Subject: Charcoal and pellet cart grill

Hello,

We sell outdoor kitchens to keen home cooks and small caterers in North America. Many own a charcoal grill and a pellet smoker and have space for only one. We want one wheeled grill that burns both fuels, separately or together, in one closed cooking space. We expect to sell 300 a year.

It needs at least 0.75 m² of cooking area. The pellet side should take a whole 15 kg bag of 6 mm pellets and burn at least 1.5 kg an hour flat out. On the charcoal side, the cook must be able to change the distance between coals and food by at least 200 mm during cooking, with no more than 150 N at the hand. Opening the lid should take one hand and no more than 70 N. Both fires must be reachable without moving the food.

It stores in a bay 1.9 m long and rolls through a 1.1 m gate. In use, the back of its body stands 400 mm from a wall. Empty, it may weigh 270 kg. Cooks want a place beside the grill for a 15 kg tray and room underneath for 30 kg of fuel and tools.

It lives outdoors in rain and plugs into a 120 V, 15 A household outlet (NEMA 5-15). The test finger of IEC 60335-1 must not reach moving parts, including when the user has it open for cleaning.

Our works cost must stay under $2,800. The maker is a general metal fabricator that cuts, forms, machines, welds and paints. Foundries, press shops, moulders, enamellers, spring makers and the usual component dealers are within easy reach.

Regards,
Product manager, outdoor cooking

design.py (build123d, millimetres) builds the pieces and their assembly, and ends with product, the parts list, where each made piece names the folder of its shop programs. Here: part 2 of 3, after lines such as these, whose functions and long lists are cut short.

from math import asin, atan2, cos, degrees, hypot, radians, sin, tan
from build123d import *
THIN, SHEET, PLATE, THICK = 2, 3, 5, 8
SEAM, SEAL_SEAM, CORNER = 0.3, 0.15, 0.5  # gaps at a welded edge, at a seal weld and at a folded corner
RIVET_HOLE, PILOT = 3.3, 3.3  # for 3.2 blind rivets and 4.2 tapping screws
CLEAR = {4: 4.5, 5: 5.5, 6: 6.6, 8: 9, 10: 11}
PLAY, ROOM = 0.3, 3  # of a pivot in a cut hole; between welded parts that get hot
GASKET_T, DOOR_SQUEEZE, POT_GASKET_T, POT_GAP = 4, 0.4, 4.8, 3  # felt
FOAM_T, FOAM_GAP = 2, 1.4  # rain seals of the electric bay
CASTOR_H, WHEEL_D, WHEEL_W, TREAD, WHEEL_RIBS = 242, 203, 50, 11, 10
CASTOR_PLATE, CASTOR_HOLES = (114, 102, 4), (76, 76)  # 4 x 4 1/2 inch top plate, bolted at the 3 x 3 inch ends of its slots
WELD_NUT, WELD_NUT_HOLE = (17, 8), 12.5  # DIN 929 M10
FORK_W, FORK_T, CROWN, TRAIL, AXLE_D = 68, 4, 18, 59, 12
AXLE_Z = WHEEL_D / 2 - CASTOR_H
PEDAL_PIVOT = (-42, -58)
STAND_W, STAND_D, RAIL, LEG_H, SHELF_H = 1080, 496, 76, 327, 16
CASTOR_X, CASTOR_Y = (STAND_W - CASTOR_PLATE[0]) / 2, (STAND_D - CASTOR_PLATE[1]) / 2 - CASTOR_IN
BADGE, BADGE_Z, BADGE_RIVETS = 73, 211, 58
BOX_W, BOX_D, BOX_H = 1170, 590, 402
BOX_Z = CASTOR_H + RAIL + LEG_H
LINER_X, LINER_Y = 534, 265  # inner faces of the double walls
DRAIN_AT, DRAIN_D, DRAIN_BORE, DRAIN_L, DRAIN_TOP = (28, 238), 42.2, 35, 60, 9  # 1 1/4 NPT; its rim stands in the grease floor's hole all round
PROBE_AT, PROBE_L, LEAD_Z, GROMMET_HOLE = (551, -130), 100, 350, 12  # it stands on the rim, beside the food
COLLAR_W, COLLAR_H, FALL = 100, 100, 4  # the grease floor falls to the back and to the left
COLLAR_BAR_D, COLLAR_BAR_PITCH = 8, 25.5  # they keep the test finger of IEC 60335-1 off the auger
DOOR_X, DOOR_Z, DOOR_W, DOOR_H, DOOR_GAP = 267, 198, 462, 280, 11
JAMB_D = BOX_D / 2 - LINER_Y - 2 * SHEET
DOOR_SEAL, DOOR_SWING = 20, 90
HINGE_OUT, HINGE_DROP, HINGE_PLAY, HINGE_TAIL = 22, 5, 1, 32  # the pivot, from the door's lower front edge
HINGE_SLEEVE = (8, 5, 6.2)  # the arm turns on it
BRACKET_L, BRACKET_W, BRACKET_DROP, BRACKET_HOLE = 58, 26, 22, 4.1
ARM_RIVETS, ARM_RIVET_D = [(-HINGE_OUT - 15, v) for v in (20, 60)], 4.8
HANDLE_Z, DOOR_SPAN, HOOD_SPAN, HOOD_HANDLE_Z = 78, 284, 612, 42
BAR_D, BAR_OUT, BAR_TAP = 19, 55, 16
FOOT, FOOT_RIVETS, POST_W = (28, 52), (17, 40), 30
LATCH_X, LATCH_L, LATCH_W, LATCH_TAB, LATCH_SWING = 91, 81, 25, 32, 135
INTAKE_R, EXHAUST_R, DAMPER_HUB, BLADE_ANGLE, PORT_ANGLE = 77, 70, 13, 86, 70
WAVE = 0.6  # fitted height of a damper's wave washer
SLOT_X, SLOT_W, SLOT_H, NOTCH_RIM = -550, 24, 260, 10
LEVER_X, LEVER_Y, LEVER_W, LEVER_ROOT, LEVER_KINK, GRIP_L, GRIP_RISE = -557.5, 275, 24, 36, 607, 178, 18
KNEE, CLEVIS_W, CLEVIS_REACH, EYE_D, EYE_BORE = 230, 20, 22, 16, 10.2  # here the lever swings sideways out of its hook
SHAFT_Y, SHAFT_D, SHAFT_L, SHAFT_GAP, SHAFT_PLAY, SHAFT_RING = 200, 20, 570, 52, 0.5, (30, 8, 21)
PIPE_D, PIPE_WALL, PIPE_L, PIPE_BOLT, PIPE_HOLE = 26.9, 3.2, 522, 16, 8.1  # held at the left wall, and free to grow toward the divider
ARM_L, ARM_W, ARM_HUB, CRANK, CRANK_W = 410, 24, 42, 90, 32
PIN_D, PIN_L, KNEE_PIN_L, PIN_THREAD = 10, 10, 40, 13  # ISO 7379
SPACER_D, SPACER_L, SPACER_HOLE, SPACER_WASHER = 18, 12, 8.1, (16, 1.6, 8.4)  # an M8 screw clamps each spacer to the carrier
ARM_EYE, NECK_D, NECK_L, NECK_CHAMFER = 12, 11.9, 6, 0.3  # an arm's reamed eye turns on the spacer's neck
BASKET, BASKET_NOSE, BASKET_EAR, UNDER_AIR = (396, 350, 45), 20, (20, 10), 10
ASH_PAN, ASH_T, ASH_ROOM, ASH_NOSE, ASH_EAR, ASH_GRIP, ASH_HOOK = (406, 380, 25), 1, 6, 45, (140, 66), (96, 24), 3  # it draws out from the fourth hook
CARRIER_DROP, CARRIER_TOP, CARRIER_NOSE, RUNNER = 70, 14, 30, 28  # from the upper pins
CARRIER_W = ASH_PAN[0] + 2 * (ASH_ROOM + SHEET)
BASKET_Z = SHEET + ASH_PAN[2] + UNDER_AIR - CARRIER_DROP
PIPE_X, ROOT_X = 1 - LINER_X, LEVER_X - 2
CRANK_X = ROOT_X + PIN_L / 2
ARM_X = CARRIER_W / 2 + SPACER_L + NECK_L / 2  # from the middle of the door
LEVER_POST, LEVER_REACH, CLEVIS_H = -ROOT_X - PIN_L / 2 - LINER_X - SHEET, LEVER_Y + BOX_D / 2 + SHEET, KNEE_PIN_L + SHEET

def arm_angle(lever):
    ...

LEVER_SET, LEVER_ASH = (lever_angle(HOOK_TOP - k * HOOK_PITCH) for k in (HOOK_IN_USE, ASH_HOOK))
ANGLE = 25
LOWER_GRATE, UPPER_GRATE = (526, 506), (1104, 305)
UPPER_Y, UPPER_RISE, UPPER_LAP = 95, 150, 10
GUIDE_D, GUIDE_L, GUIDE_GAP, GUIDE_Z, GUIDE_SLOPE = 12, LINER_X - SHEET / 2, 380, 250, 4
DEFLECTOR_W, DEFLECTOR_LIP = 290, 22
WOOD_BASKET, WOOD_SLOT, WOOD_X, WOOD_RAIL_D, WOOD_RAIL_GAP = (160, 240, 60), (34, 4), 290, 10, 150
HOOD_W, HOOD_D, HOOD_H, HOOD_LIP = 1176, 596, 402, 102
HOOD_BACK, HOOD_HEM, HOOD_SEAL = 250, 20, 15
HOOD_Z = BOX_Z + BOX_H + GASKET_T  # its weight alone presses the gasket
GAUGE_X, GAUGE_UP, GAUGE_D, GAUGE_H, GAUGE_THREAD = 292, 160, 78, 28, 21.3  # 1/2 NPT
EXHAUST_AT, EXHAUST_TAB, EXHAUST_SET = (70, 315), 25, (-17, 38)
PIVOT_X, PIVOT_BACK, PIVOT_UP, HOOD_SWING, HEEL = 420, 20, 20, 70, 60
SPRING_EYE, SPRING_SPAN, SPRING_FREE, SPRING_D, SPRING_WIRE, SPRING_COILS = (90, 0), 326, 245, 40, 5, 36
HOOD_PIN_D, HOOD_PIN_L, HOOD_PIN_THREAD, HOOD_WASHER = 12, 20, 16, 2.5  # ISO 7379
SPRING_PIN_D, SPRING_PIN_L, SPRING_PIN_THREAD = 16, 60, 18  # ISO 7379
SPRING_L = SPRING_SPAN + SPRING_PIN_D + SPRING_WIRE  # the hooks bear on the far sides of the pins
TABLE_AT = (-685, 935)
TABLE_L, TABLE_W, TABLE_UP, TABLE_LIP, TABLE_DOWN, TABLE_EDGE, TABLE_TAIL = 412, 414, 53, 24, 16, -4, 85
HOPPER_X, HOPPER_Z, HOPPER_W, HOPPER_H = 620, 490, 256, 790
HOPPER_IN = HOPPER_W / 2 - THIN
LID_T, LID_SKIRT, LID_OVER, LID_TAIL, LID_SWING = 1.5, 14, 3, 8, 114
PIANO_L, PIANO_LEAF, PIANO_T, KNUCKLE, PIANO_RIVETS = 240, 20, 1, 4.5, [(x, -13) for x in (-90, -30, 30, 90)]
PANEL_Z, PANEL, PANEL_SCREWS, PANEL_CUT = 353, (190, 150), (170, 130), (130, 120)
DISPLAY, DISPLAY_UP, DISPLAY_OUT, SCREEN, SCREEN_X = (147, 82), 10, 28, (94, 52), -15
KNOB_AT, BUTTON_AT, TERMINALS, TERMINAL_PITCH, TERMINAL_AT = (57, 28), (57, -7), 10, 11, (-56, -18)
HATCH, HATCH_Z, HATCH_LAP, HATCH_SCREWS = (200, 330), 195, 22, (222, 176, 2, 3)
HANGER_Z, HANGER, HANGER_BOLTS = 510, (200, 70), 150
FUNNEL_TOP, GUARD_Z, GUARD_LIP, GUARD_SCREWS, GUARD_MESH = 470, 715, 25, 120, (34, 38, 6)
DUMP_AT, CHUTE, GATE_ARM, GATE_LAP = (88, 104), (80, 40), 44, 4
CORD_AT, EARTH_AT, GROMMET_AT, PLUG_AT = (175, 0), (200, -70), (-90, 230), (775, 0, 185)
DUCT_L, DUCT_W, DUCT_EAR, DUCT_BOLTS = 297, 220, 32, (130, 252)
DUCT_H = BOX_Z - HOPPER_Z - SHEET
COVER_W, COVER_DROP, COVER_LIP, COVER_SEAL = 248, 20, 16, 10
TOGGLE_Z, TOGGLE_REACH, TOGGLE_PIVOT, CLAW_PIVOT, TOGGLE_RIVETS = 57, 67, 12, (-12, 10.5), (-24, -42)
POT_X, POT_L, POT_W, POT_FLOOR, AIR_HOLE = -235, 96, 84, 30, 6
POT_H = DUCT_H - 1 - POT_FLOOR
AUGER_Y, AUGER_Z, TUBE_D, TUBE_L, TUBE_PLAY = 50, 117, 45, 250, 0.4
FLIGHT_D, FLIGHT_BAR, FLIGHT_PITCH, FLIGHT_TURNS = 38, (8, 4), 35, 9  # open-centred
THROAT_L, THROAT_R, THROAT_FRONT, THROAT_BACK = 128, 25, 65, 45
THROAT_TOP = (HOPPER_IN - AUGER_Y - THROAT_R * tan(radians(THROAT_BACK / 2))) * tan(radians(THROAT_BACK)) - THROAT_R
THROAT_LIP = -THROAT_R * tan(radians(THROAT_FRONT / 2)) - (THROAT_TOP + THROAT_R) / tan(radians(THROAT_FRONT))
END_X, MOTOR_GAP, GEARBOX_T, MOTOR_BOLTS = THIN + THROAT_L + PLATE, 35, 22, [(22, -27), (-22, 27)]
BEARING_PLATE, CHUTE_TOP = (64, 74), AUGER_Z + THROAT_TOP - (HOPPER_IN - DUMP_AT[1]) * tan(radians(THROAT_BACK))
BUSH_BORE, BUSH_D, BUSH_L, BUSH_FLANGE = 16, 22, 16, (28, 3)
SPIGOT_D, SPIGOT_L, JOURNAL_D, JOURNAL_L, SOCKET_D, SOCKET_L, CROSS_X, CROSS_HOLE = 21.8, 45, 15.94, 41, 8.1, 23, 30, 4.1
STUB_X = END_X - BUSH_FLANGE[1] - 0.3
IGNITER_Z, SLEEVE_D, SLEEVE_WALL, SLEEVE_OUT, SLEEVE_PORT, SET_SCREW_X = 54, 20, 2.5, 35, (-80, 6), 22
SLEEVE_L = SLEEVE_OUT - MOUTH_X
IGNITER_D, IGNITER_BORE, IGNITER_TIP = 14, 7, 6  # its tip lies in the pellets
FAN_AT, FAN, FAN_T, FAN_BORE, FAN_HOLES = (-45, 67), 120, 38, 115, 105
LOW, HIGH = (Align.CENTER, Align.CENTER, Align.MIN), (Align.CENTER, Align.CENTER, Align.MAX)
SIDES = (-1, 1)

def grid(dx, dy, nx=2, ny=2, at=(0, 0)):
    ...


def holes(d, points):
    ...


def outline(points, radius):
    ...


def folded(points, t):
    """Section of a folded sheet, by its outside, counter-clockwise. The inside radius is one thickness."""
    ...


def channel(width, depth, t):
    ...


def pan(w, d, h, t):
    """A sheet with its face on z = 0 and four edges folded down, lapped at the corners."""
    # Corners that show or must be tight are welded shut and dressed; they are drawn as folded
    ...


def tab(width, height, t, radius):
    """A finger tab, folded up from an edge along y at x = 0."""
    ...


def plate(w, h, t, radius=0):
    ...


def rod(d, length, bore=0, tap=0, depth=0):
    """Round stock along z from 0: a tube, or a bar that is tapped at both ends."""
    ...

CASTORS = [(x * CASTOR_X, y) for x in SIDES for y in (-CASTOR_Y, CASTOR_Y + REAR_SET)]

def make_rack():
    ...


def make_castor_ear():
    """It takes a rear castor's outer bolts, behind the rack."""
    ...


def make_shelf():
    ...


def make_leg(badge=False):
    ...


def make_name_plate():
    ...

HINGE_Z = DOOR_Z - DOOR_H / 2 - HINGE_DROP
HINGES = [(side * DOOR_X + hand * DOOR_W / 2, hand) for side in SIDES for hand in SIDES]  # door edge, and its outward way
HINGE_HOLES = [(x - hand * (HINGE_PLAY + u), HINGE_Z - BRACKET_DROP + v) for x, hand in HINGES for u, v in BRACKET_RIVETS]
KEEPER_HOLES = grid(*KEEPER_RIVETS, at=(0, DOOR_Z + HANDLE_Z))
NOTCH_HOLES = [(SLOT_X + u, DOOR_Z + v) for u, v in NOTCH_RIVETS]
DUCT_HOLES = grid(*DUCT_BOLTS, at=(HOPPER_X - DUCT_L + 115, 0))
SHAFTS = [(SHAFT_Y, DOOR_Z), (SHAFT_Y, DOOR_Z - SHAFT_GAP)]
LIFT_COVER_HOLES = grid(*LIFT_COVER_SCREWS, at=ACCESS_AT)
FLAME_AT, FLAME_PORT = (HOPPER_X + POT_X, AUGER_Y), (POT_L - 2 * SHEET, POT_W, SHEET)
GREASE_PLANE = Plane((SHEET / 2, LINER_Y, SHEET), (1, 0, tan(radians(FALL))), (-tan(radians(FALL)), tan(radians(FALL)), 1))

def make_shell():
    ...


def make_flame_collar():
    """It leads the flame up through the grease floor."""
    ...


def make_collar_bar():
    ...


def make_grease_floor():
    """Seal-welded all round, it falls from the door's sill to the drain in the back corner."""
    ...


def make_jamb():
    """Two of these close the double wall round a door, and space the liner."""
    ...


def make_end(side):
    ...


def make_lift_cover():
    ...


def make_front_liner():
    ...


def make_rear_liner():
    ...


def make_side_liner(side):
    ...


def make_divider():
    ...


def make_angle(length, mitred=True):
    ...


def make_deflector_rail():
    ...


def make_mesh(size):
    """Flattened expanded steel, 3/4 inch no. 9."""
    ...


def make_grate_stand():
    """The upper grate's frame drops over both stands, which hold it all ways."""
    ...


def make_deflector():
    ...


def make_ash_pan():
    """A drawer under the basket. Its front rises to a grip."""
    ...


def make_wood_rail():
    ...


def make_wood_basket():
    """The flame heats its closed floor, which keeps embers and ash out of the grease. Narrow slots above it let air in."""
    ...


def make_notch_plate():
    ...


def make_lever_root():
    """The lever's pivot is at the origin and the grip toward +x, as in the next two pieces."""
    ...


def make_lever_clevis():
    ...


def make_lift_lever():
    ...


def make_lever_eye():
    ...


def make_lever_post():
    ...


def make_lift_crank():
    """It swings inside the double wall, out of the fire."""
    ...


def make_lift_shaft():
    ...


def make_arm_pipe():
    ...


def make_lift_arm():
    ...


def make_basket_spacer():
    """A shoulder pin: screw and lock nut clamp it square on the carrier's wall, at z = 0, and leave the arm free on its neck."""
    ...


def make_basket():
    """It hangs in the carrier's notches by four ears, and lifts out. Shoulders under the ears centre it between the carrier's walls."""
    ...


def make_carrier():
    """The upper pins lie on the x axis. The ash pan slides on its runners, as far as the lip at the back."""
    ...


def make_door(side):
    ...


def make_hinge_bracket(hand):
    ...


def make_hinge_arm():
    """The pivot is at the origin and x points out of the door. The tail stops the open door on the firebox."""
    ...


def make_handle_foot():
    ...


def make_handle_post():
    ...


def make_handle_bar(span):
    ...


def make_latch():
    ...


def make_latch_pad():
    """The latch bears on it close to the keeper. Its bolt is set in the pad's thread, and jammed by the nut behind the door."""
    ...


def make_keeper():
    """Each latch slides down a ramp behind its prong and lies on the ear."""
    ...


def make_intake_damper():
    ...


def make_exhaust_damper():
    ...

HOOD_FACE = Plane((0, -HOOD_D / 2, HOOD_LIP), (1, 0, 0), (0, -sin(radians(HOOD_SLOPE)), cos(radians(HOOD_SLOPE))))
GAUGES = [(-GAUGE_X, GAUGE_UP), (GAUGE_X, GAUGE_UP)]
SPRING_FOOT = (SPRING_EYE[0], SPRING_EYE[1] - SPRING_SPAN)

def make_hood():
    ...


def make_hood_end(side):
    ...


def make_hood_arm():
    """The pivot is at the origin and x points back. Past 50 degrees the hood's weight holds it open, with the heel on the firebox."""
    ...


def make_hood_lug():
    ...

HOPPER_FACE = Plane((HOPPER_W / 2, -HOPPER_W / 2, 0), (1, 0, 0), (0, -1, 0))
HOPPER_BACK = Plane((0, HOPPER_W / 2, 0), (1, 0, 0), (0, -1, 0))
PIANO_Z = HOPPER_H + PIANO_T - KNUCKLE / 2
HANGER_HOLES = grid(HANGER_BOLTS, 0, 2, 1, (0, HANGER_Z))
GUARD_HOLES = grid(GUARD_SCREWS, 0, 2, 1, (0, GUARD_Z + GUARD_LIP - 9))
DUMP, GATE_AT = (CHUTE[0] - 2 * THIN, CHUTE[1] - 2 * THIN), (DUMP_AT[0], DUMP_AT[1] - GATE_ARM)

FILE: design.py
def make_funnel():
    """Two slopes; the hopper's left and back walls close it."""
    low, high = Vector(END_X - PLATE + THIN, AUGER_Y + THROAT_LIP, AUGER_Z + THROAT_TOP + SEAM), Vector(HOPPER_W - THIN, -HOPPER_IN, FUNNEL_TOP - 1)
    with BuildPart() as room:
        with Locations((HOPPER_W / 2, 0, low.Z)):
            Box(2 * HOPPER_IN, 2 * HOPPER_IN, high.Z - low.Z, align=LOW)
        for edge in ((1, 0, 0), (0, 1, 0)):
            split(bisect_by=Plane(low, edge, (high - low).cross(Vector(edge))))
        fillet(room.edges().sort_by(SortBy.LENGTH)[-1], 2 * THIN)
    slopes = room.faces().filter_by(lambda face: -0.9 < face.normal_at().Z < -0.1)
    return Solid.thicken(Shell(slopes), -THIN)


def make_throat():
    front, back = (THROAT_R * tan(radians(angle / 2)) for angle in (THROAT_FRONT, THROAT_BACK))
    with BuildPart() as throat:
        with BuildSketch(Plane.YZ):
            add(folded([(THROAT_LIP, THROAT_TOP), (-front, -THROAT_R), (back, -THROAT_R), (HOPPER_IN - AUGER_Y, THROAT_TOP)], THIN))
        extrude(amount=THROAT_L)
        with BuildSketch(Plane((DUMP_AT[0] - THIN, DUMP_AT[1] - AUGER_Y, CHUTE_TOP - AUGER_Z)).rotated((THROAT_BACK, 0, 0))):
            RectangleRounded(DUMP[0], DUMP[1] / cos(radians(THROAT_BACK)), THIN)
        extrude(amount=THIN, mode=Mode.SUBTRACT)
    return throat.part


def make_dump_chute():
    """It drops from the throat to the gate under the hopper. It is too narrow and too long for the test finger of IEC 60335-1 to reach the auger."""
    with BuildPart() as chute:
        with BuildSketch(Plane.XY.offset(THIN)):
            RectangleRounded(*CHUTE, 2 * THIN)
            offset(amount=-THIN, mode=Mode.SUBTRACT)
        extrude(amount=CHUTE_TOP + CHUTE[1])
        split(bisect_by=Plane((0, 0, CHUTE_TOP)).rotated((THROAT_BACK, 0, 0)), keep=Keep.BOTTOM)
    return chute.part


def make_throat_end():
    with BuildPart() as end:
        with BuildSketch():
            add(outline([(-16, -38), (HOPPER_IN - AUGER_Y, -38), (HOPPER_IN - AUGER_Y, THROAT_TOP), (THROAT_LIP - 3, THROAT_TOP)], 1))
            Circle(TUBE_D / 2 - THIN, mode=Mode.SUBTRACT)
            add(holes(5, MOTOR_BOLTS), mode=Mode.SUBTRACT)
        extrude(amount=-PLATE)
    return end.part


def make_bearing_plate():
    """The motor's screws hold it, and the auger draws out with it through the service opening."""
    with BuildPart() as bearing:
        add(plate(*BEARING_PLATE, THICK, 8))
        Hole(BUSH_D / 2)
        with Locations(*MOTOR_BOLTS):
            Hole(CLEAR[5] / 2)
    return bearing.part


def make_guard():
    """The pellets are poured through it and lie below it."""
    opening, pitch, count = GUARD_MESH
    with BuildPart() as guard:
        with BuildSketch(Plane.XZ):
            add(channel(2 * HOPPER_IN, GUARD_LIP, THIN), rotation=180)
        extrude(amount=HOPPER_IN - ROOM, both=True)
        with BuildSketch():
            with GridLocations(pitch, pitch, count, count):
                RectangleRounded(opening, opening, 4)
        extrude(amount=THIN, mode=Mode.SUBTRACT)
        with BuildSketch(Plane.YZ):
            add(holes(PILOT, [(y, z - GUARD_Z) for y, z in GUARD_HOLES]))
        extrude(amount=HOPPER_W, both=True, mode=Mode.SUBTRACT)
    return guard.part


def make_service_cover():
    with BuildPart() as cover:
        with BuildSketch():
            RectangleRounded(HATCH[0] + 2 * HATCH_LAP, HATCH[1] + 2 * HATCH_LAP, 6)
            add(holes(CLEAR[4], grid(*HATCH_SCREWS)), mode=Mode.SUBTRACT)
        extrude(amount=THIN)
    return cover.part


def make_dump_gate():
    w, d = (size + 2 * GATE_LAP for size in DUMP)
    with BuildPart() as gate:
        with BuildSketch():
            Circle(DAMPER_HUB)
            with Locations((GATE_ARM, 0)):
                RectangleRounded(d, w, GATE_LAP)
            Rectangle(GATE_ARM + d / 2 + THIN, 22, align=(Align.MIN, Align.CENTER))
            Circle((10 + PLAY) / 2, mode=Mode.SUBTRACT)
        extrude(amount=THIN)
        with Locations((GATE_ARM + d / 2 + THIN, 0)):
            add(tab(22, 22, THIN, 6))
    return gate.part


def make_hanger():
    with BuildPart() as hanger:
        with BuildSketch(Plane.YZ):
            add(channel(HANGER[1], HOPPER_X - BOX_W / 2, SHEET))
        extrude(amount=HANGER[0] / 2, both=True)
        with GridLocations(HANGER_BOLTS, 0, 2, 1):
            Hole(CLEAR[8] / 2)
    return hanger.part


def make_hopper_lid():
    """The tail behind the hinge stops the open lid."""
    w = HOPPER_W + 2 * LID_OVER
    with BuildPart() as lid:
        with Locations((0, w / 2)):
            add(pan(w, 2 * w, LID_SKIRT, LID_T))
        split(bisect_by=Plane.XZ.offset(-(HOPPER_W + KNUCKLE) / 2 - LID_TAIL), keep=Keep.TOP)
    return lid.part


# ---- Burner

TOGGLE_X = TOGGLE_REACH - 0.1 - DUCT_L - POT_GAP - THIN


def make_duct():
    with BuildPart() as duct:
        with BuildSketch(Plane.YZ):
            add(channel(DUCT_W, DUCT_H, SHEET), rotation=180)
        extrude(amount=-DUCT_L)
        with BuildSketch(Plane.XZ):
            add(holes(RIVET_HOLE, [(TOGGLE_X - x, TOGGLE_Z) for x in TOGGLE_RIVETS]))
        extrude(amount=DUCT_W, both=True, mode=Mode.SUBTRACT)
    return duct.part


def make_duct_top():
    with BuildPart() as top:
        with BuildSketch():
            Rectangle(DUCT_L, DUCT_W, align=(Align.MAX, Align.CENTER))
            with Locations((sum(x for x, _ in DUCT_HOLES) / 4 - HOPPER_X, 0)):
                RectangleRounded(DUCT_BOLTS[0] + DUCT_EAR, DUCT_W + 2 * DUCT_EAR, 8)
            with Locations((POT_X, AUGER_Y)):
                RectangleRounded(*FLAME_PORT, mode=Mode.SUBTRACT)
            add(holes(CLEAR[10], [(x - HOPPER_X, y) for x, y in DUCT_HOLES]), mode=Mode.SUBTRACT)
        extrude(amount=SHEET)
    return top.part


def make_feed_tube():
    return rod(TUBE_D, TUBE_L, bore=TUBE_D - 2 * THIN)


def make_igniter_sleeve():
    with BuildPart() as sleeve:
        add(rod(SLEEVE_D, SLEEVE_L, bore=SLEEVE_D - 2 * SLEEVE_WALL))
        with BuildSketch(Plane.YZ):
            add(holes(SLEEVE_PORT[1], [(0, SLEEVE_L - SLEEVE_OUT + SLEEVE_PORT[0])]))
        extrude(amount=SLEEVE_D, both=True, mode=Mode.SUBTRACT)
        with BuildSketch(Plane.YZ):
            add(holes(5, [(0, SLEEVE_L - SLEEVE_OUT + SET_SCREW_X)]))
        extrude(amount=SLEEVE_D, mode=Mode.SUBTRACT)
    return sleeve.part


def make_pot():
    with BuildPart() as pot:
        with BuildSketch(Plane.XZ):
            add(folded([(-POT_L / 2, 0), (POT_L / 2, 0), (POT_L / 2, POT_H)], SHEET))
        extrude(amount=POT_W / 2, both=True)
        with BuildSketch(Plane.YZ):
            add(holes(TUBE_D + ROOM, [(0, AUGER_Z - POT_FLOOR)]))
            add(holes(SLEEVE_D + ROOM, [(0, IGNITER_Z - POT_FLOOR)]))
        extrude(amount=POT_L, mode=Mode.SUBTRACT)
    return pot.part


def make_pot_end():
    return plate(POT_W, POT_H - SHEET, SHEET)


def make_pot_side():
    """It reaches to the cover, and stands on the duct's floor as a runner."""
    with BuildPart() as side:
        with BuildSketch():
            with Locations((-DUCT_L - POT_GAP - POT_X, SHEET)):
                Rectangle(DUCT_L + POT_GAP + POT_X + POT_L / 2 + SHEET, DUCT_H - 1 - SHEET, align=Align.MIN)
            with Locations(*grid(0, DUCT_H + SHEET, 1, 2, (-DUCT_L - POT_GAP - POT_X, (DUCT_H + SHEET) / 2))):  # room for the gasket
                Rectangle(2 * POT_GASKET_T + 2, 2 * COVER_SEAL + 2, mode=Mode.SUBTRACT)
            add(holes(AIR_HOLE, grid(16, 18, 5, 2, (0, POT_FLOOR + 22)) + grid(22, 0, 4, 1, (0, AUGER_Z))), mode=Mode.SUBTRACT)
        extrude(amount=SHEET / 2, both=True)
    return side.part


def make_pot_guide():
    """It lies between the runners and leads the pot onto the feed tube and the igniter's sleeve."""
    half, nose = POT_W / 2 - 1, -DUCT_L - POT_X + 10
    with BuildPart() as guide:
        with BuildSketch():
            add(outline([(nose, 15 - half), (nose + 30, -half), (POT_L / 2, -half), (POT_L / 2, half), (nose + 30, half), (nose, half - 15)], 5))
        extrude(amount=PLATE)
    return guide.part

def make_pot_cover():
    """x runs across the duct, and the open edge lies on y = 0."""
    with BuildPart() as cover:
        add(pan(COVER_W, 2 * (DUCT_H + THIN + COVER_DROP), COVER_LIP, THIN))
        split(bisect_by=Plane.XZ, keep=Keep.TOP)
    return cover.part


def make_auger_flight():
    """Flat bar, coiled on edge."""
    with BuildPart() as flight:
        with BuildLine():
            helix = Helix(FLIGHT_PITCH, FLIGHT_PITCH * FLIGHT_TURNS, (FLIGHT_D - FLIGHT_BAR[0]) / 2)
        with BuildSketch(Plane.XZ.shift_origin(helix @ 0)):
            Rectangle(*FLIGHT_BAR)
        sweep(is_frenet=True)
    return flight.part


def make_auger_stub():
    """The shoulder, which bears on the bush, is at z = 0."""
    with BuildPart() as stub:
        Cylinder(SPIGOT_D / 2, SPIGOT_L, align=HIGH)
        Cylinder(JOURNAL_D / 2, JOURNAL_L, align=LOW)
        chamfer(stub.edges().group_by(Axis.Z)[-1], 1)
        with Locations((0, 0, JOURNAL_L)):
            Hole(SOCKET_D / 2, SOCKET_L)
        with Locations(Plane.YZ * Pos(0, CROSS_X)):
            Hole(CROSS_HOLE / 2)
    return stub.part


# ---- Bought parts

HEX = {4: (7, 2.8), 6: (10, 4), 8: (13, 5.3), 10: (16, 6.4), 12: (18, 7.5)}  # across flats, height of the head


def hexagon(flats, height):
    with BuildPart() as part:
        with BuildSketch():
            RegularPolygon(flats / 2, 6, major_radius=False)
        extrude(amount=height)
    return part.part


def make_bolt(d, length):
    with BuildPart() as bolt:
        add(hexagon(*HEX[d]))
        Cylinder(d / 2, length, align=HIGH)
    return bolt.part


def make_nut(d, flats, height):
    with BuildPart() as nut:
        add(hexagon(flats, height))
        Hole(d / 2)
    return nut.part

def make_weld_nut():
    with BuildPart() as nut:
        add(hexagon(*WELD_NUT))
        Cylinder(WELD_NUT_HOLE / 2 - 0.05, 1, align=HIGH)
        Hole(5)
    return nut.part


def make_screw(d, length, head, height, dome=0, shoulder=None):
    with BuildPart() as screw:
        Cylinder(head / 2, height, align=LOW)
        if dome:
            fillet(screw.edges().group_by(Axis.Z)[-1], dome)
        Cylinder(d / 2, length, align=HIGH)
        if shoulder:
            Cylinder(shoulder[0] / 2, shoulder[1], align=HIGH)
        with Locations((0, 0, height / 2)):
            add(hexagon(0.65 * d, height), mode=Mode.SUBTRACT)
    return screw.part


def make_set_screw(d, length):
    with BuildPart() as screw:
        Cylinder(d / 2, length, align=HIGH)
        with Locations((0, 0, -length / 3)):
            add(hexagon(d / 2, length), mode=Mode.SUBTRACT)
    return screw.part


def make_rivet(grip, d=3.2):
    with BuildPart() as rivet:
        with BuildSketch(Plane.XZ):
            Polygon((0.9, 1.3), (d, 0.4), (d, 0), (d / 2, 0), (d / 2, -grip), (d / 2 + 0.7, -grip - 0.5), (d / 2, -grip - 3), (0, -grip - 3), (0, 0.4), (0.9, 0.4), align=None)
        revolve(axis=Axis.Z)
    return rivet.part


def make_gasket(w, h, band, t=GASKET_T, radius=0, screws=()):
    with BuildPart() as gasket:
        add(plate(w, h, t, radius))
        Box(w - 2 * band, h - 2 * band, t, align=LOW, mode=Mode.SUBTRACT)
        if screws:
            with GridLocations(*screws):
                Hole(CLEAR[4] / 2)
    return gasket.part


def make_castor_plate():
    w, d, t = CASTOR_PLATE
    with BuildPart() as top:
        add(plate(w, d, t, 8), rotation=(180, 0, 0))
        with GridLocations(*CASTOR_HOLES, 2, 2):
            Hole(CLEAR[10] / 2)
        Cylinder(37, CROWN, align=HIGH)  # swivel bearing
    return top.part


def make_fork(swivel):
    trail, top, half = (TRAIL, -CROWN, 40) if swivel else (0, 0, 23)
    with BuildPart() as fork:
        with BuildSketch(Plane.YZ):
            with Locations((0, top)):
                add(channel(FORK_W, CASTOR_H, FORK_T))
        extrude(amount=WHEEL_D, both=True)
        with BuildSketch(Plane.XZ):
            add(holes(46, [(-trail, AXLE_Z)]))
            Polygon((-half, top), (-trail - 23, AXLE_Z + trail / 12), (-trail + 23 - trail / 20, AXLE_Z - trail / 5), (half, top), align=None)
        extrude(amount=FORK_W, both=True, mode=Mode.INTERSECT)
        with Locations(Plane.XZ * Pos(-trail, AXLE_Z)):
            Cylinder(AXLE_D / 2, FORK_W + 22)
            with Locations((0, 0, FORK_W / 2), (0, 0, -FORK_W / 2 - 8)):
                add(hexagon(19, 8))
        if swivel:
            with Locations(Plane.XZ * Pos(PEDAL_PIVOT)):
                with Locations((0, 0, FORK_W / 2 + 1), (0, 0, -FORK_W / 2 - 1)):
                    Cylinder(4, 8)
        else:
            add(plate(*CASTOR_PLATE, 8), rotation=(180, 0, 0))
            with Locations(*grid(*CASTOR_HOLES)):
                Hole(CLEAR[10] / 2, CASTOR_PLATE[2])
    return fork.part


def make_pedal():
    x, z = PEDAL_PIVOT
    with BuildPart() as pedal:
        with BuildSketch(Plane.XZ):
            Polygon((x + 12, z - 8), (x + 14, -22), (-118, -14), (-132, -34), (-108, -30), (x, z - 12), align=None)
            add(holes(8.2, [PEDAL_PIVOT]), mode=Mode.SUBTRACT)
        extrude(amount=FORK_W / 2 + 3, both=True)
        with Locations((-100, 0)):
            Box(200, FORK_W + 1, 200, align=(Align.MIN, Align.CENTER, Align.MAX), mode=Mode.SUBTRACT)
        with Locations(Pos(-106, FORK_W / 2 - 10, -17) * Rot(Y=5)):  # release tongue
            Box(42, 22, 4, align=(Align.MAX, Align.CENTER, Align.CENTER))
    return pedal.part


def make_wheel():
    core = WHEEL_D / 2 - TREAD
    with BuildPart() as wheel:
        Cylinder(core, WHEEL_W)
        Cylinder(core + 3, WHEEL_W / 3)  # the tread is cast round this rib
        with Locations((0, 0, WHEEL_W / 2), (0, 0, -WHEEL_W / 2)):
            Cylinder(core - 9, WHEEL_W - 14, mode=Mode.SUBTRACT)
        with PolarLocations(core / 2, WHEEL_RIBS):
            Box(core - 4, 4, WHEEL_W - 6)
        Cylinder(24, FORK_W - 2 * FORK_T - 1)
        Hole(AXLE_D / 2 + 0.05)
    return wheel.part


def make_tread():
    with BuildPart() as tread:
        Cylinder(WHEEL_D / 2, WHEEL_W)
        fillet(tread.edges().filter_by(GeomType.CIRCLE), 7)
        Hole(WHEEL_D / 2 - TREAD)
        Cylinder(WHEEL_D / 2 - TREAD + 3, WHEEL_W / 3, mode=Mode.SUBTRACT)
    return tread.part


def make_gauge():
    with BuildPart() as gauge:
        add(hexagon(27, 8))
        with Locations((0, 0, GAUGE_H)):
            Cylinder(GAUGE_D / 2, GAUGE_H - 8, align=HIGH)
        fillet(gauge.edges().filter_by(GeomType.CIRCLE), 3)
        with Locations((0, 0, GAUGE_H)):
            Hole(GAUGE_D / 2 - 4, 8)
        Cylinder(GAUGE_THREAD / 2, 14, align=HIGH)
        Cylinder(3.2, 64, align=HIGH)
    return gauge.part


def make_gauge_dial():
    with BuildPart() as dial:
        Cylinder(GAUGE_D / 2 - 4, 1, align=LOW)
        with Locations((0, 0, 1)):
            with PolarLocations(GAUGE_D / 2 - 9, 19, -45, 285):
                Box(6, 1, 0.6, mode=Mode.SUBTRACT)
    return dial.part


def make_gauge_pointer():
    with BuildPart() as pointer:
        with BuildSketch():
            Circle(3.5)
            Polygon((-15, -2), (27, -0.4), (27, 0.4), (-15, 2), align=None)
        extrude(amount=1.5)
    return pointer.part


def make_controller():
    with BuildPart() as case:
        add(plate(*PANEL, 8, 14))
        fillet(case.edges().group_by(Axis.Z)[-1], 4)
        with Locations((0, 0, 8)):
            add(plate(PANEL[0] - 30, PANEL[1] - 30, 2, 8))
        with Locations((0, DISPLAY_UP)):
            add(plate(*DISPLAY, DISPLAY_OUT, 12))
        fillet(case.edges().group_by(Axis.Z)[-1], 4)
        with Locations((SCREEN_X, DISPLAY_UP, DISPLAY_OUT - 1)):
            add(plate(*SCREEN, 1), mode=Mode.SUBTRACT)
        with Locations((*BUTTON_AT, DISPLAY_OUT)):
            Cylinder(9, 4)
        with Locations((*KNOB_AT, DISPLAY_OUT)):
            Cylinder(3, 16)
        with Locations(*[(*p, 8) for p in grid(*PANEL_SCREWS)]):
            CounterBoreHole(CLEAR[4] / 2, 4.5, 3)
        with Locations((0, -5)):
            Box(PANEL_CUT[0] - 6, 86, 30, align=HIGH)  # fuse, power switch and three triac outputs
    return case.part


def make_knob():
    with BuildPart() as knob:
        Cylinder(11, 14, align=LOW)
        chamfer(knob.edges().group_by(Axis.Z)[-1], 1.5)
        Cylinder(3.05, 8, align=LOW, mode=Mode.SUBTRACT)
    return knob.part


def make_terminals():
    with BuildPart() as terminals:
        Box(TERMINALS * TERMINAL_PITCH, 2, 8, align=(Align.CENTER, Align.MAX, Align.CENTER))
        with GridLocations(TERMINAL_PITCH, 0, TERMINALS, 1):
            Box(6.3, 9, 0.8, align=(Align.CENTER, Align.MAX, Align.CENTER))
    return terminals.part


def make_gearmotor():
    with BuildPart() as motor:
        with Locations((-20, 0)):
            add(plate(104, 70, GEARBOX_T, 6))
        with Locations((-51, 0, GEARBOX_T)):
            add(plate(42, 61, 30, 3))  # stator
            Cylinder(12, 45, align=LOW)
            with Locations((0, 0, 45)):
                with PolarLocations(14, 4):
                    Box(28, 12, 2)  # cooling blades
        with Locations((-14, -3, GEARBOX_T)):
            add(plate(32, 36, 34, 4))  # coil
        with Locations(*MOTOR_BOLTS):
            Hole(CLEAR[5] / 2)
        Cylinder(4.05, 12, align=LOW, mode=Mode.SUBTRACT)
    return motor.part


def make_motor_shaft():
    cross = STUB_X + CROSS_X - END_X - THICK - MOTOR_GAP
    with BuildPart() as shaft:
        with Locations((0, 0, 12)):
            Cylinder(4, 37, align=HIGH)
        with Locations(Plane.YZ * Pos(0, cross)):
            Hole(CROSS_HOLE / 2)
    return shaft.part


def make_bush():
    with BuildPart() as bush:
        with Locations((0, 0, BUSH_FLANGE[1])):
            Cylinder(BUSH_D / 2, BUSH_L, align=HIGH)
        Cylinder(BUSH_FLANGE[0] / 2, BUSH_FLANGE[1], align=LOW)
        Hole(BUSH_BORE / 2)
        rims = bush.edges().filter_by(GeomType.CIRCLE).group_by(Axis.Z)
        chamfer(rims[0] + rims[-1], 0.4)
    return bush.part


def make_fan():
    with BuildPart() as frame:
        with Locations((0, 0, 0), (0, 0, FAN_T - 5)):
            add(plate(FAN, FAN, 5, 6))
        Cylinder(FAN / 2 - 0.2, FAN_T, align=LOW)
        Hole(FAN_BORE / 2)
        Cylinder(32, 5, align=LOW)
        with PolarLocations(44.5, 3, -90):
            Box(28, 5, 5, align=LOW)
        with GridLocations(FAN_HOLES, FAN_HOLES, 2, 2):
            Hole(2.15)
    return frame.part


def make_fan_rotor():
    with BuildPart() as rotor:
        with Locations((0, 0, 21.4)):
            Cylinder(32, 32)
            with PolarLocations(41, 5):
                Box(25, 42, 1.5, rotation=(38, 0, 0))
    return rotor.part


def make_igniter():
    """The duct's air enters at the cross holes, and blows out through the ceramic element in the bore."""
    tip, inlet = -SLEEVE_L - IGNITER_TIP, SLEEVE_PORT[0] - SLEEVE_OUT
    with BuildPart() as igniter:
        with Locations((0, 0, tip)):
            Cylinder(IGNITER_D / 2, 12 - tip, align=LOW)
            Cylinder(IGNITER_BORE / 2, inlet + 5 - tip, align=LOW, mode=Mode.SUBTRACT)
        with Locations(Plane.YZ * Pos(0, inlet)):
            Hole(SLEEVE_PORT[1] / 2)
    return igniter.part


def make_probe():
    with BuildPart() as probe:
        add(hexagon(13, 8))
        Cylinder(4, 8, align=HIGH)
        Cylinder(2.5, PROBE_L, align=LOW)
    return probe.part


def make_toggle_base():
    with BuildPart() as base:
        with Locations((-21, 0)):
            add(plate(54, 15, THIN, 3))
        with Locations((0, 0, THIN)):
            Box(8, 15, TOGGLE_PIVOT - THIN, align=LOW)
        with Locations(Plane.XZ * Pos(0, TOGGLE_PIVOT)):
            Cylinder(4, 15)
            Cylinder(1.5, 19)
        with Locations(*[(x, 0) for x in TOGGLE_RIVETS]):
            Hole(RIVET_HOLE / 2)
    return base.part


def make_toggle_lever():
    with BuildPart() as lever:
        with BuildSketch(Plane.XZ):
            add(outline([(4, 7), (4, 18), (-55, 18), (-55, 16), (-20, 6)], 0.9))
            add(holes(3.1, [(0, TOGGLE_PIVOT), CLAW_PIVOT]), mode=Mode.SUBTRACT)
        extrude(amount=9.5, both=True)
        with Locations((0, 0, 16.5), (55, 0, 20)):
            Box(120, 15.4, 20, align=HIGH, mode=Mode.SUBTRACT)
    return lever.part


def make_toggle_claw():
    x, z = CLAW_PIVOT
    with BuildPart() as claw:
        with BuildSketch(Plane.XZ):
            Polygon((x - 4, z - 4), (24, z), (28, 15), (TOGGLE_REACH, 15), (TOGGLE_REACH, 7), (TOGGLE_REACH + 2, 7), (TOGGLE_REACH + 2, 17), (20, 17), (x - 4, z + 4), align=None)
        extrude(amount=11.5, both=True)
        Box(40, 19.6, 40, mode=Mode.SUBTRACT)
        with Locations(Plane.XZ * Pos(x, z)):
            with Locations((0, 0, 9.5), (0, 0, -9.5)):
                Cylinder(1.5, 3.4)
    return claw.part


def make_piano_leaf(fixed):
    """The pin runs along x. The fixed leaf hangs down, the other lies toward -y."""
    with BuildPart() as leaf:
        with BuildSketch(Plane.YZ):
            Circle(KNUCKLE / 2)
            with Locations((-KNUCKLE / 2, -PIANO_LEAF) if fixed else (-PIANO_LEAF, KNUCKLE / 2 - PIANO_T)):
                Rectangle(*((PIANO_T, PIANO_LEAF) if fixed else (PIANO_LEAF, PIANO_T)), align=Align.MIN)
        extrude(amount=PIANO_L / 2, both=True)
        with Locations(*grid(40, 0, 6, 1, (10 if fixed else -10, 0))):
            Box(20.2, KNUCKLE + 2, KNUCKLE + 2, mode=Mode.SUBTRACT)
        with Locations(Plane.YZ):
            Cylinder(1.25 if fixed else 1.28, PIANO_L, mode=Mode.ADD if fixed else Mode.SUBTRACT)
        if fixed:
            with Locations(*[Plane.XZ * Pos(p) for p in PIANO_RIVETS]):
                Hole(RIVET_HOLE / 2)
    return leaf.part


def make_panel_bush(hole, head, bore, out, flats=0, t=THIN):
    """Grommet or strain relief, snapped into thin sheet whose face lies on z = 0."""
    with BuildPart() as bush:
        Cylinder(hole / 2 - 0.1, t, align=HIGH)
        with Locations((0, 0, -t)):
            Cone(hole / 2 - 0.9, hole / 2 + 0.5, out, align=HIGH)
        if flats:
            Box(head, flats - 0.2, 4 * head, mode=Mode.INTERSECT)
        Cylinder(head / 2, out, align=LOW)
        Hole(bore / 2)
    return bush.part


def make_ring_terminal():
    with BuildPart() as ring:
        add(rod(8, 0.8, bore=4.3))
        with Locations((6, 0)):
            Box(6, 2.8, 0.8, align=LOW)
        with Locations(Plane.YZ * Pos(0, 1.6, 7)):
            Cylinder(2.1, 10, align=LOW)
    return ring.part


def make_plug():
    with BuildPart() as plug:
        for z, w, d in ((0, 26, 27), (26, 15, 13), (46, 10, 10)):
            with BuildSketch(Plane.XY.offset(z)):
                RectangleRounded(w, d, 4)
        loft(ruled=True)
    return plug.part


def make_plug_pins():
    """NEMA 5-15P."""
    with BuildPart() as pins:
        with Locations((-6.35, 5.2), (6.35, 5.2)):
            Box(1.5, 6.35, 17.5, align=HIGH)
        with Locations((0, -6.7)):
            Cylinder(2.4, 20.6, align=HIGH)
    return pins.part


def make_drain_cap():
    with BuildPart() as cap:
        add(hexagon(52, 28))
        with Locations((0, 0, 28)):
            Hole(DRAIN_D / 2, 22)
    return cap.part


if __name__ == "__main__":
    def on(frame, points, z=0):
        return [frame * Pos(x, y, z) for x, y in points]

    def under(places, depth):
        """The far side of a stack, where its nut sits."""
        return [place * Pos(Z=-depth) * FLIP for place in places]

    def frame(grate, across, turn):
        return [grate * Rot(Z=turn + half) * Pos(Y=-across / 2) for half in (0, 180)]

    def at(place, *point):
        return list((place * Pos(*point or (0, 0, 0))).position)

    FLIP, ACROSS, FACING = Rot(X=180), Plane.YZ.location, Plane.XZ.location
    box, hood, hopper = Pos(Z=BOX_Z), Pos(Z=HOOD_Z), Pos(HOPPER_X, 0, HOPPER_Z)
    outward = {1: ACROSS, -1: ACROSS * Rot(Y=180)}  # z points right or left

    castors = on(Pos(Z=CASTOR_H), CASTORS)
    wheels = [c * Pos(-trail, 0, AXLE_Z) * FACING for c, trail in zip(castors, (TRAIL, TRAIL, 0, 0))]
    castor_bolts = [p * FLIP for c in castors for p in on(c, grid(*CASTOR_HOLES), -CASTOR_PLATE[2])]
    legs = [Pos(x * STAND_W / 2, y * STAND_D / 2, CASTOR_H + RAIL) * Rot(Z=90 * k) for k, (x, y) in enumerate(((1, -1), (1, 1), (-1, 1), (-1, -1)))]
    badge = legs[0] * FACING * Pos(-RAIL / 2, BADGE_Z)

    front = box * FACING * Pos(Z=BOX_D / 2)
    doors = on(front, [(-DOOR_X, DOOR_Z), (DOOR_X, DOOR_Z)])
    brackets = [front * Pos(x - hand * HINGE_PLAY, HINGE_Z - BRACKET_DROP) for x, hand in HINGES]
    hinge_arms = [front * Pos(x + hand * SHEET / 2, HINGE_Z, HINGE_OUT) * Rot(Y=-90) for x, hand in HINGES]
    arm_faces = [arm * Pos(Z=-hand * SHEET / 2) for arm, (_, hand) in zip(hinge_arms, HINGES)]
    turned = [Rot(X=90 + 90 * hand) for _, hand in HINGES]
    door_pivots = [face * turn * Pos(Z=HINGE_SLEEVE[1] - SHEET - HINGE_PLAY) for face, turn in zip(arm_faces, turned)]
    latches = [front * Pos(side * LATCH_X, DOOR_Z + HANDLE_Z) * Rot(Z=90 + 90 * side) for side in SIDES]
    latch_bolts = [latch * Pos(Z=PLATE + SHEET + 0.1) for latch in latches]
    handles = [(doors[0] * Pos(Y=HANDLE_Z), DOOR_SPAN), (doors[1] * Pos(Y=HANDLE_Z), DOOR_SPAN), (hood * FACING * Pos(0, HOOD_HANDLE_Z, HOOD_D / 2), HOOD_SPAN)]
    feet = [handle * Pos(side * span / 2, 0) for handle, span in handles for side in SIDES]
    bars = [handle * Pos((SHEET - span) / 2, 0, BAR_OUT) * Rot(Y=90) for handle, span in handles]

    exhausts = [hood * Pos(side * HOOD_W / 2, *EXHAUST_AT) * Rot(X=-turn) * outward[side] * Rot(Z=90 + 90 * side) for side, turn in zip(SIDES, EXHAUST_SET)]
    gate = hopper * Pos(GATE_AT) * Rot(Z=90) * FLIP
    dampers = [doors[0], *exhausts, gate]
    gauges = on(hood * HOOD_FACE.location, GAUGES)
    pivots = [hood * Pos(side * PIVOT_X, HOOD_D / 2 + PIVOT_BACK, PIVOT_UP) for side in SIDES]
    lugs = [pivot * Pos(X=-side * (PLATE + HOOD_WASHER + ROOM / 2)) for pivot, side in zip(pivots, SIDES)]
    hood_pins = [lug * outward[side] * Pos(Z=PLATE / 2 + HOOD_PIN_L) for lug, side in zip(lugs, SIDES)]
    spring_pins = [plate_ * Pos(0, *eye) * outward[side] * Pos(Z=PLATE / 2 + SPRING_PIN_L) for plates, eye in ((pivots, SPRING_EYE), (lugs, SPRING_FOOT)) for plate_, side in zip(plates, SIDES)]
    springs = [pivot * Pos(side * (PLATE + SPRING_D + 0.5) / 2, SPRING_FOOT[0], SPRING_FOOT[1] - (SPRING_L - SPRING_SPAN) / 2) * Rot(Z=90) for pivot, side in zip(pivots, SIDES)]

    lever = box * Pos(LEVER_X, LEVER_Y, DOOR_Z) * outward[-1] * Rot(Z=LEVER_SET)
    knee = lever * Pos(X=KNEE) * Rot(X=-90)
    shafts = [box * Pos(0, *p) * Rot(X=-arm_angle(LEVER_SET)) for p in SHAFTS]
    arms = [shaft * Pos(X=side * ARM_X - DOOR_X) * outward[-1] for shaft in shafts for side in SIDES]
    pipe_bolts = [shaft * Pos(PIPE_X + PIPE_BOLT, -PIPE_D / 2) * FACING for shaft in shafts]
    basket = Pos(-DOOR_X, *at(arms[0], ARM_L, 0, 0)[1:])
    basket_pins = [basket * Pos(side * (CARRIER_W / 2 - SHEET), 0, -drop) * outward[-side] for drop in (0, SHAFT_GAP) for side in SIDES]

    ash_pan = basket * Pos(0, ASH_PAN[1] / 2 - ASH_NOSE, SHEET - CARRIER_DROP)
    lift_cover = box * Pos(X=-BOX_W / 2 - THIN) * ACROSS
    post = box * Pos(-LINER_X - SHEET, LEVER_Y, DOOR_Z) * outward[-1]
    root, crank = lever * Pos(Z=LEVER_X - ROOT_X), shafts[0] * Pos(X=CRANK_X) * outward[-1]
    drive_pin = crank * Pos(CRANK, 0, PIN_L)

    grates = [box * Pos(side * (LOWER_GRATE[0] / 2 + 2), 0, BOX_H - ANGLE) for side in SIDES] + [box * Pos(0, UPPER_Y, BOX_H + UPPER_RISE + SHEET) * FLIP]
    guides = box * Pos(SHEET / 2, 0, GUIDE_Z) * Rot(X=-GUIDE_SLOPE)

    table = Pos(TABLE_AT[0], 0, TABLE_AT[1])
    sideways = {-1: FACING, 1: FACING * FLIP}  # z points to the front or the back
    table_bolts = [table * sideways[side] * Pos(Z=TABLE_W / 2) for side in SIDES]

    auger = hopper * Pos(0, AUGER_Y, AUGER_Z) * ACROSS
    motor = auger * Pos(Z=END_X + THICK + MOTOR_GAP)
    cross_bolt = auger * Pos(-JOURNAL_D / 2, 0, STUB_X + CROSS_X) * Rot(Y=-90)

    sleeve = hopper * Pos(SLEEVE_OUT, AUGER_Y, IGNITER_Z) * ACROSS
    igniter = sleeve * Pos(X=IGNITER_D / 2 + SLEEVE_WALL - SLEEVE_D / 2)
    fan = hopper * Pos(THIN, *FAN_AT) * ACROSS
    panel = hopper * HOPPER_FACE.location * Pos(0, PANEL_Z, FOAM_GAP)
    hatch = hopper * Pos(HOPPER_W + FOAM_GAP, 0, HATCH_Z) * ACROSS
    hopper_back = hopper * HOPPER_BACK.location
    piano = hopper * Pos(HOPPER_W / 2, (HOPPER_W + KNUCKLE) / 2, PIANO_Z)
    cover = hopper * Pos(-DUCT_L - POT_GAP - THIN, 0, DUCT_H + THIN) * outward[-1]
    toggles = [hopper * Pos(TOGGLE_X, side * DUCT_W / 2, TOGGLE_Z) * sideways[side] * Rot(Z=180) for side in SIDES]
    duct_nuts = on(box, DUCT_HOLES, SHEET)
    hanger_bolts = on(hopper * ACROSS, HANGER_HOLES, THIN)
    earth, plug = hopper * Pos(EARTH_AT), Pos(PLUG_AT) * Rot(Y=15)
    probe, probe_leads = box * Pos(*PROBE_AT, BOX_H), box * Pos(BOX_W / 2, PROBE_AT[1], LEAD_Z) * ACROSS

    rivet = {grip: make_rivet(grip) for grip in (3, 4, 5, 6)}
    nut = {d: make_nut(d, HEX[d][0], d) for d in (6, 8, 10, 12)}  # ISO 7719 lock nuts
    m8x16, m8x20, m10x20 = make_bolt(8, 16), make_bolt(8, 20), make_bolt(10, 20)
    tapping = {length: make_screw(4.2, length, 8, 3.4, 1.5) for length in (9.5, 13, 45)}
    lift_pin = {length: make_screw(8, length + PIN_THREAD, 16, 7, shoulder=(PIN_D, length)) for length in (PIN_L, KNEE_PIN_L)}
    hood_pin = make_screw(10, HOOD_PIN_L + HOOD_PIN_THREAD, 18, 9, shoulder=(HOOD_PIN_D, HOOD_PIN_L))
    spring_pin = make_screw(12, SPRING_PIN_L + SPRING_PIN_THREAD, 24, 11, shoulder=(SPRING_PIN_D, SPRING_PIN_L))

    def many(piece, places):
        return [place * piece for place in places]

    assembly = Compound(children=[
        box * make_shell(),  # Shell-1
        box * Pos(X=-BOX_W / 2) * make_end(-1),  # Left end-1
        box * Pos(X=BOX_W / 2) * make_end(1),  # Right end-1
        box * FACING * Pos(Z=LINER_Y) * make_front_liner(),  # Front liner-1
        box * FACING * Pos(0, BOX_H / 2, -LINER_Y - THIN) * make_rear_liner(),  # Rear liner-1
        box * ACROSS * Pos(Z=-LINER_X - SHEET) * make_side_liner(-1),  # Left liner-1
        box * ACROSS * Pos(Z=LINER_X) * make_side_liner(1),  # Right liner-1
        box * ACROSS * make_divider(),  # Divider-1
        *many(make_jamb(), [door * Pos(Z=-SHEET) * Rot(Z=half) for door in doors for half in (0, 180)]),  # Door jamb
        box * Pos(*FLAME_AT, SHEET) * make_flame_collar(),  # Flame collar-1
        *many(make_collar_bar(), on(box * Pos(X=FLAME_AT[0] - COLLAR_W / 2 + SHEET) * ACROSS, grid(COLLAR_BAR_PITCH, 0, 3, 1, (AUGER_Y, COLLAR_H - COLLAR_BAR_D / 2)))),  # Collar bar
        box * GREASE_PLANE.location * make_grease_floor(),  # Grease floor-1
        *many(make_wood_rail(), on(box * Pos(X=SHEET / 2) * ACROSS, grid(WOOD_RAIL_GAP, 0, 2, 1, (AUGER_Y, COLLAR_H)))),  # Wood rail
        *many(make_angle(2 * LINER_X, False), frame(box * Pos(Z=BOX_H - ANGLE) * Rot(Y=180), 2 * LINER_Y, 0)),  # Ledge
        *many(make_deflector_rail(), on(guides * ACROSS, grid(GUIDE_GAP, 0, 2, 1))),  # Deflector rail
        *many(make_grate_stand(), [box * Pos(side * (UPPER_GRATE[0] / 2 - UPPER_LAP), UPPER_Y, BOX_H) * ACROSS for side in SIDES]),  # Grate stand
        box * Pos(*DRAIN_AT, DRAIN_TOP - DRAIN_L) * rod(DRAIN_D, DRAIN_L, DRAIN_BORE),  # Drain nipple-1
        box * Pos(*DRAIN_AT, DRAIN_TOP - DRAIN_L - 11) * make_drain_cap(),  # Drain cap-1
        Pos(Z=CASTOR_H) * make_rack(),  # Rack-1
        *many(make_castor_ear(), on(Pos(Z=CASTOR_H), grid(2 * CASTOR_X, 0, 2, 1, (0, STAND_D / 2)))),  # Castor ear
        Pos(Z=CASTOR_H + SHEET + SHELF_H) * make_shelf(),  # Shelf-1
        legs[0] * make_leg(badge=True),  # Badge leg-1
        *many(make_leg(), legs[1:]),  # Leg
        badge * make_name_plate(),  # Name plate-1
        *many(rivet[5], on(badge, grid(BADGE_RIVETS, 0, 2, 1), THIN)),  # Name plate rivet
        *many(make_castor_plate(), castors[:2]),  # Swivel castor plate
        *many(make_fork(True), castors[:2]),  # Swivel castor fork
        *many(make_pedal(), castors[:2]),  # Brake pedal
        *many(make_wheel(), wheels[:2]),  # Swivel castor wheel
        *many(make_tread(), wheels[:2]),  # Swivel castor tread
        *many(make_fork(False), castors[2:]),  # Fixed castor fork
        *many(make_wheel(), wheels[2:]),  # Fixed castor wheel
        *many(make_tread(), wheels[2:]),  # Fixed castor tread
        *many(m10x20, castor_bolts),  # Castor bolt
        *many(make_weld_nut(), under(castor_bolts, CASTOR_PLATE[2] + SHEET)),  # Castor nut
        front * Pos(SLOT_X, DOOR_Z) * make_notch_plate(),  # Notch plate-1
        *many(rivet[6], on(front, NOTCH_HOLES, SHEET)),  # Notch plate rivet
        post * make_lever_post(),  # Lever post-1
        root * make_lever_root(),  # Lever root-1
        lever * make_lever_clevis(),  # Lever clevis-1
        lever * make_lift_lever(),  # Lift lever-1
        knee * Pos(Z=-LEVER_ROOT / 2) * make_lever_eye(),  # Lever eye-1
        knee * Pos(Z=CLEVIS_H / 2) * lift_pin[KNEE_PIN_L],  # Knee bolt-1
        *many(nut[8], under([knee], CLEVIS_H / 2)),  # Knee nut
        root * Pos(Z=PIN_L / 2) * lift_pin[PIN_L],  # Lever screw-1
        *many(make_lift_shaft(), [shaft * Pos(X=CRANK_X) * ACROSS for shaft in shafts]),  # Lift shaft
        *many(make_arm_pipe(), [shaft * Pos(X=PIPE_X) * ACROSS for shaft in shafts]),  # Arm pipe
        *many(make_lift_arm(), arms),  # Lift arm
        *many(make_bolt(8, 40), pipe_bolts),  # Pipe bolt
        *many(nut[8], under(pipe_bolts, PIPE_D)),  # Pipe nut
        crank * make_lift_crank(),  # Lift crank-1
        crank * Pos(Z=-THICK) * FLIP * rod(*SHAFT_RING),  # Shaft ring-1
        drive_pin * lift_pin[PIN_L],  # Drive pin-1
        *many(make_nut(8, 13, 4), under([drive_pin], PIN_L + THICK)),  # Drive pin nut
        lift_cover * make_lift_cover(),  # Lift cover-1
        *many(make_screw(5, 10, 9.5, 2.75, 2.3), under(on(lift_cover, LIFT_COVER_HOLES), 0)),  # Lift cover screw
        basket * make_carrier(),  # Basket carrier-1
        basket * Pos(0, BASKET[1] / 2 - BASKET_NOSE, BASKET_Z) * FLIP * make_basket(),  # Charcoal basket-1
        *many(make_screw(8, 35, 14, 4.4, 3.7), basket_pins),  # Basket pin
        *many(make_basket_spacer(), under(basket_pins, SHEET)),  # Basket spacer
        *many(rod(*SPACER_WASHER), under(basket_pins, SHEET + SPACER_L + NECK_L)),  # Basket washer
        *many(nut[8], under(basket_pins, SHEET + SPACER_L + NECK_L + SPACER_WASHER[1])),  # Basket nut
        ash_pan * make_ash_pan(),  # Ash pan-1
        box * Pos(WOOD_X, AUGER_Y, COLLAR_H + WOOD_RAIL_D / 2) * FLIP * make_wood_basket(),  # Wood basket-1
        guides * Pos(GUIDE_L - DEFLECTOR_W / 2, 0, GUIDE_D / 2 + SHEET) * make_deflector(),  # Deflector-1
        *many(make_angle(LOWER_GRATE[0]), frame(grates[0], LOWER_GRATE[1], 0) + frame(grates[1], LOWER_GRATE[1], 0)),  # Lower grate rail
        *many(make_angle(LOWER_GRATE[1]), frame(grates[0], LOWER_GRATE[0], 90) + frame(grates[1], LOWER_GRATE[0], 90)),  # Lower grate end
        *many(make_mesh(LOWER_GRATE), [grate * Pos(Z=SHEET) for grate in grates[:2]]),  # Lower grate mesh
        *many(make_angle(UPPER_GRATE[0]), frame(grates[2], UPPER_GRATE[1], 0)),  # Upper grate rail
        *many(make_angle(UPPER_GRATE[1]), frame(grates[2], UPPER_GRATE[0], 90)),  # Upper grate end
        grates[2] * Pos(Z=SHEET) * make_mesh(UPPER_GRATE),  # Upper grate mesh-1
        doors[0] * make_door(-1),  # Left door-1
        doors[1] * make_door(1),  # Right door-1
        *many(make_gasket(DOOR_W + 10, DOOR_H + 10, DOOR_SEAL), [door * Pos(Z=-SHEET - JAMB_D) for door in doors]),  # Door gasket
        *many(make_hinge_bracket(-1), brackets[::2]),  # Left hinge bracket
        *many(make_hinge_bracket(1), brackets[1::2]),  # Right hinge bracket
        *many(make_rivet(PLATE + SHEET, 4), on(front, HINGE_HOLES, PLATE)),  # Bracket rivet
        *many(make_hinge_arm(), hinge_arms),  # Hinge arm
        *many(make_rivet(2 * SHEET, ARM_RIVET_D), [p * turn for face, turn in zip(arm_faces, turned) for p in on(face, ARM_RIVETS)]),  # Arm rivet
        *many(make_bolt(6, 20), door_pivots),  # Door pivot bolt
        *many(rod(*HINGE_SLEEVE), under(door_pivots, 0)),  # Door pivot sleeve
        *many(nut[6], under(door_pivots, HINGE_SLEEVE[1] + PLATE)),  # Door pivot nut
        front * Pos(Y=DOOR_Z + HANDLE_Z) * make_keeper(),  # Keeper-1
        *many(rivet[6], on(front, KEEPER_HOLES, SHEET)),  # Keeper rivet
        *many(make_latch(), [latch * Pos(Z=PLATE) for latch in latches]),  # Latch
        *many(make_latch_pad(), latches),  # Latch pad
        *many(make_bolt(8, 25), latch_bolts),  # Latch bolt
        *many(nut[8], under(latches, SHEET)),  # Latch nut
        *many(make_handle_foot(), feet),  # Handle foot
        *many(make_handle_post(), feet),  # Handle post
        *many(make_handle_bar(DOOR_SPAN), bars[:2]),  # Door handle bar
        bars[2] * make_handle_bar(HOOD_SPAN),  # Hood handle bar-1
        *many(make_screw(6, 16, 10.5, 3.3, 2.8), [foot * Pos(side * SHEET / 2, 0, BAR_OUT) * Rot(Y=90 * side) for foot, side in zip(feet, SIDES * 3)]),  # Handle screw
        *many(rivet[5], [p for foot in feet[:4] for p in on(foot, grid(*FOOT_RIVETS), THIN)]),  # Door handle rivet
        *many(rivet[4], [p for foot in feet[4:] for p in on(foot, grid(*FOOT_RIVETS), THIN)]),  # Hood handle rivet
        dampers[0] * make_intake_damper(),  # Intake damper-1
        *many(make_exhaust_damper(), exhausts),  # Exhaust damper
        gate * make_dump_gate(),  # Dump gate-1
        *many(rod(20, 0.5, 10.5), [damper * Pos(Z=THIN) for damper in dampers]),  # Wave washer
        *many(m10x20, [damper * Pos(Z=THIN + WAVE) for damper in dampers]),  # Damper bolt
        *many(nut[10], under(dampers[:1], SHEET) + under(dampers[1:], THIN)),  # Damper nut
        hood * make_hood(),  # Hood-1
        hood * Pos(X=-HOOD_W / 2) * make_hood_end(-1),  # Left hood end-1
        hood * Pos(X=HOOD_W / 2) * make_hood_end(1),  # Right hood end-1
        box * Pos(Z=BOX_H) * make_gasket(BOX_W - 4 * SHEET, BOX_D - 4 * SHEET, HOOD_SEAL),  # Hood gasket-1

        *many(make_hood_arm(), [pivot * ACROSS for pivot in pivots]),  # Hood arm
        *many(make_hood_lug(), [lug * ACROSS for lug in lugs]),  # Hood lug
        *many(hood_pin, hood_pins),  # Hood pivot screw
        *many(rod(24, HOOD_WASHER, 13), [pin * Pos(Z=-HOOD_PIN_L) for pin in hood_pins]),  # Hood pivot washer
        *many(nut[10], under(hood_pins, HOOD_PIN_L + PLATE)),  # Hood pivot nut
        *many(spring_pin, spring_pins),  # Spring pin
        *many(nut[12], under(spring_pins, SPRING_PIN_L + PLATE)),  # Spring pin nut
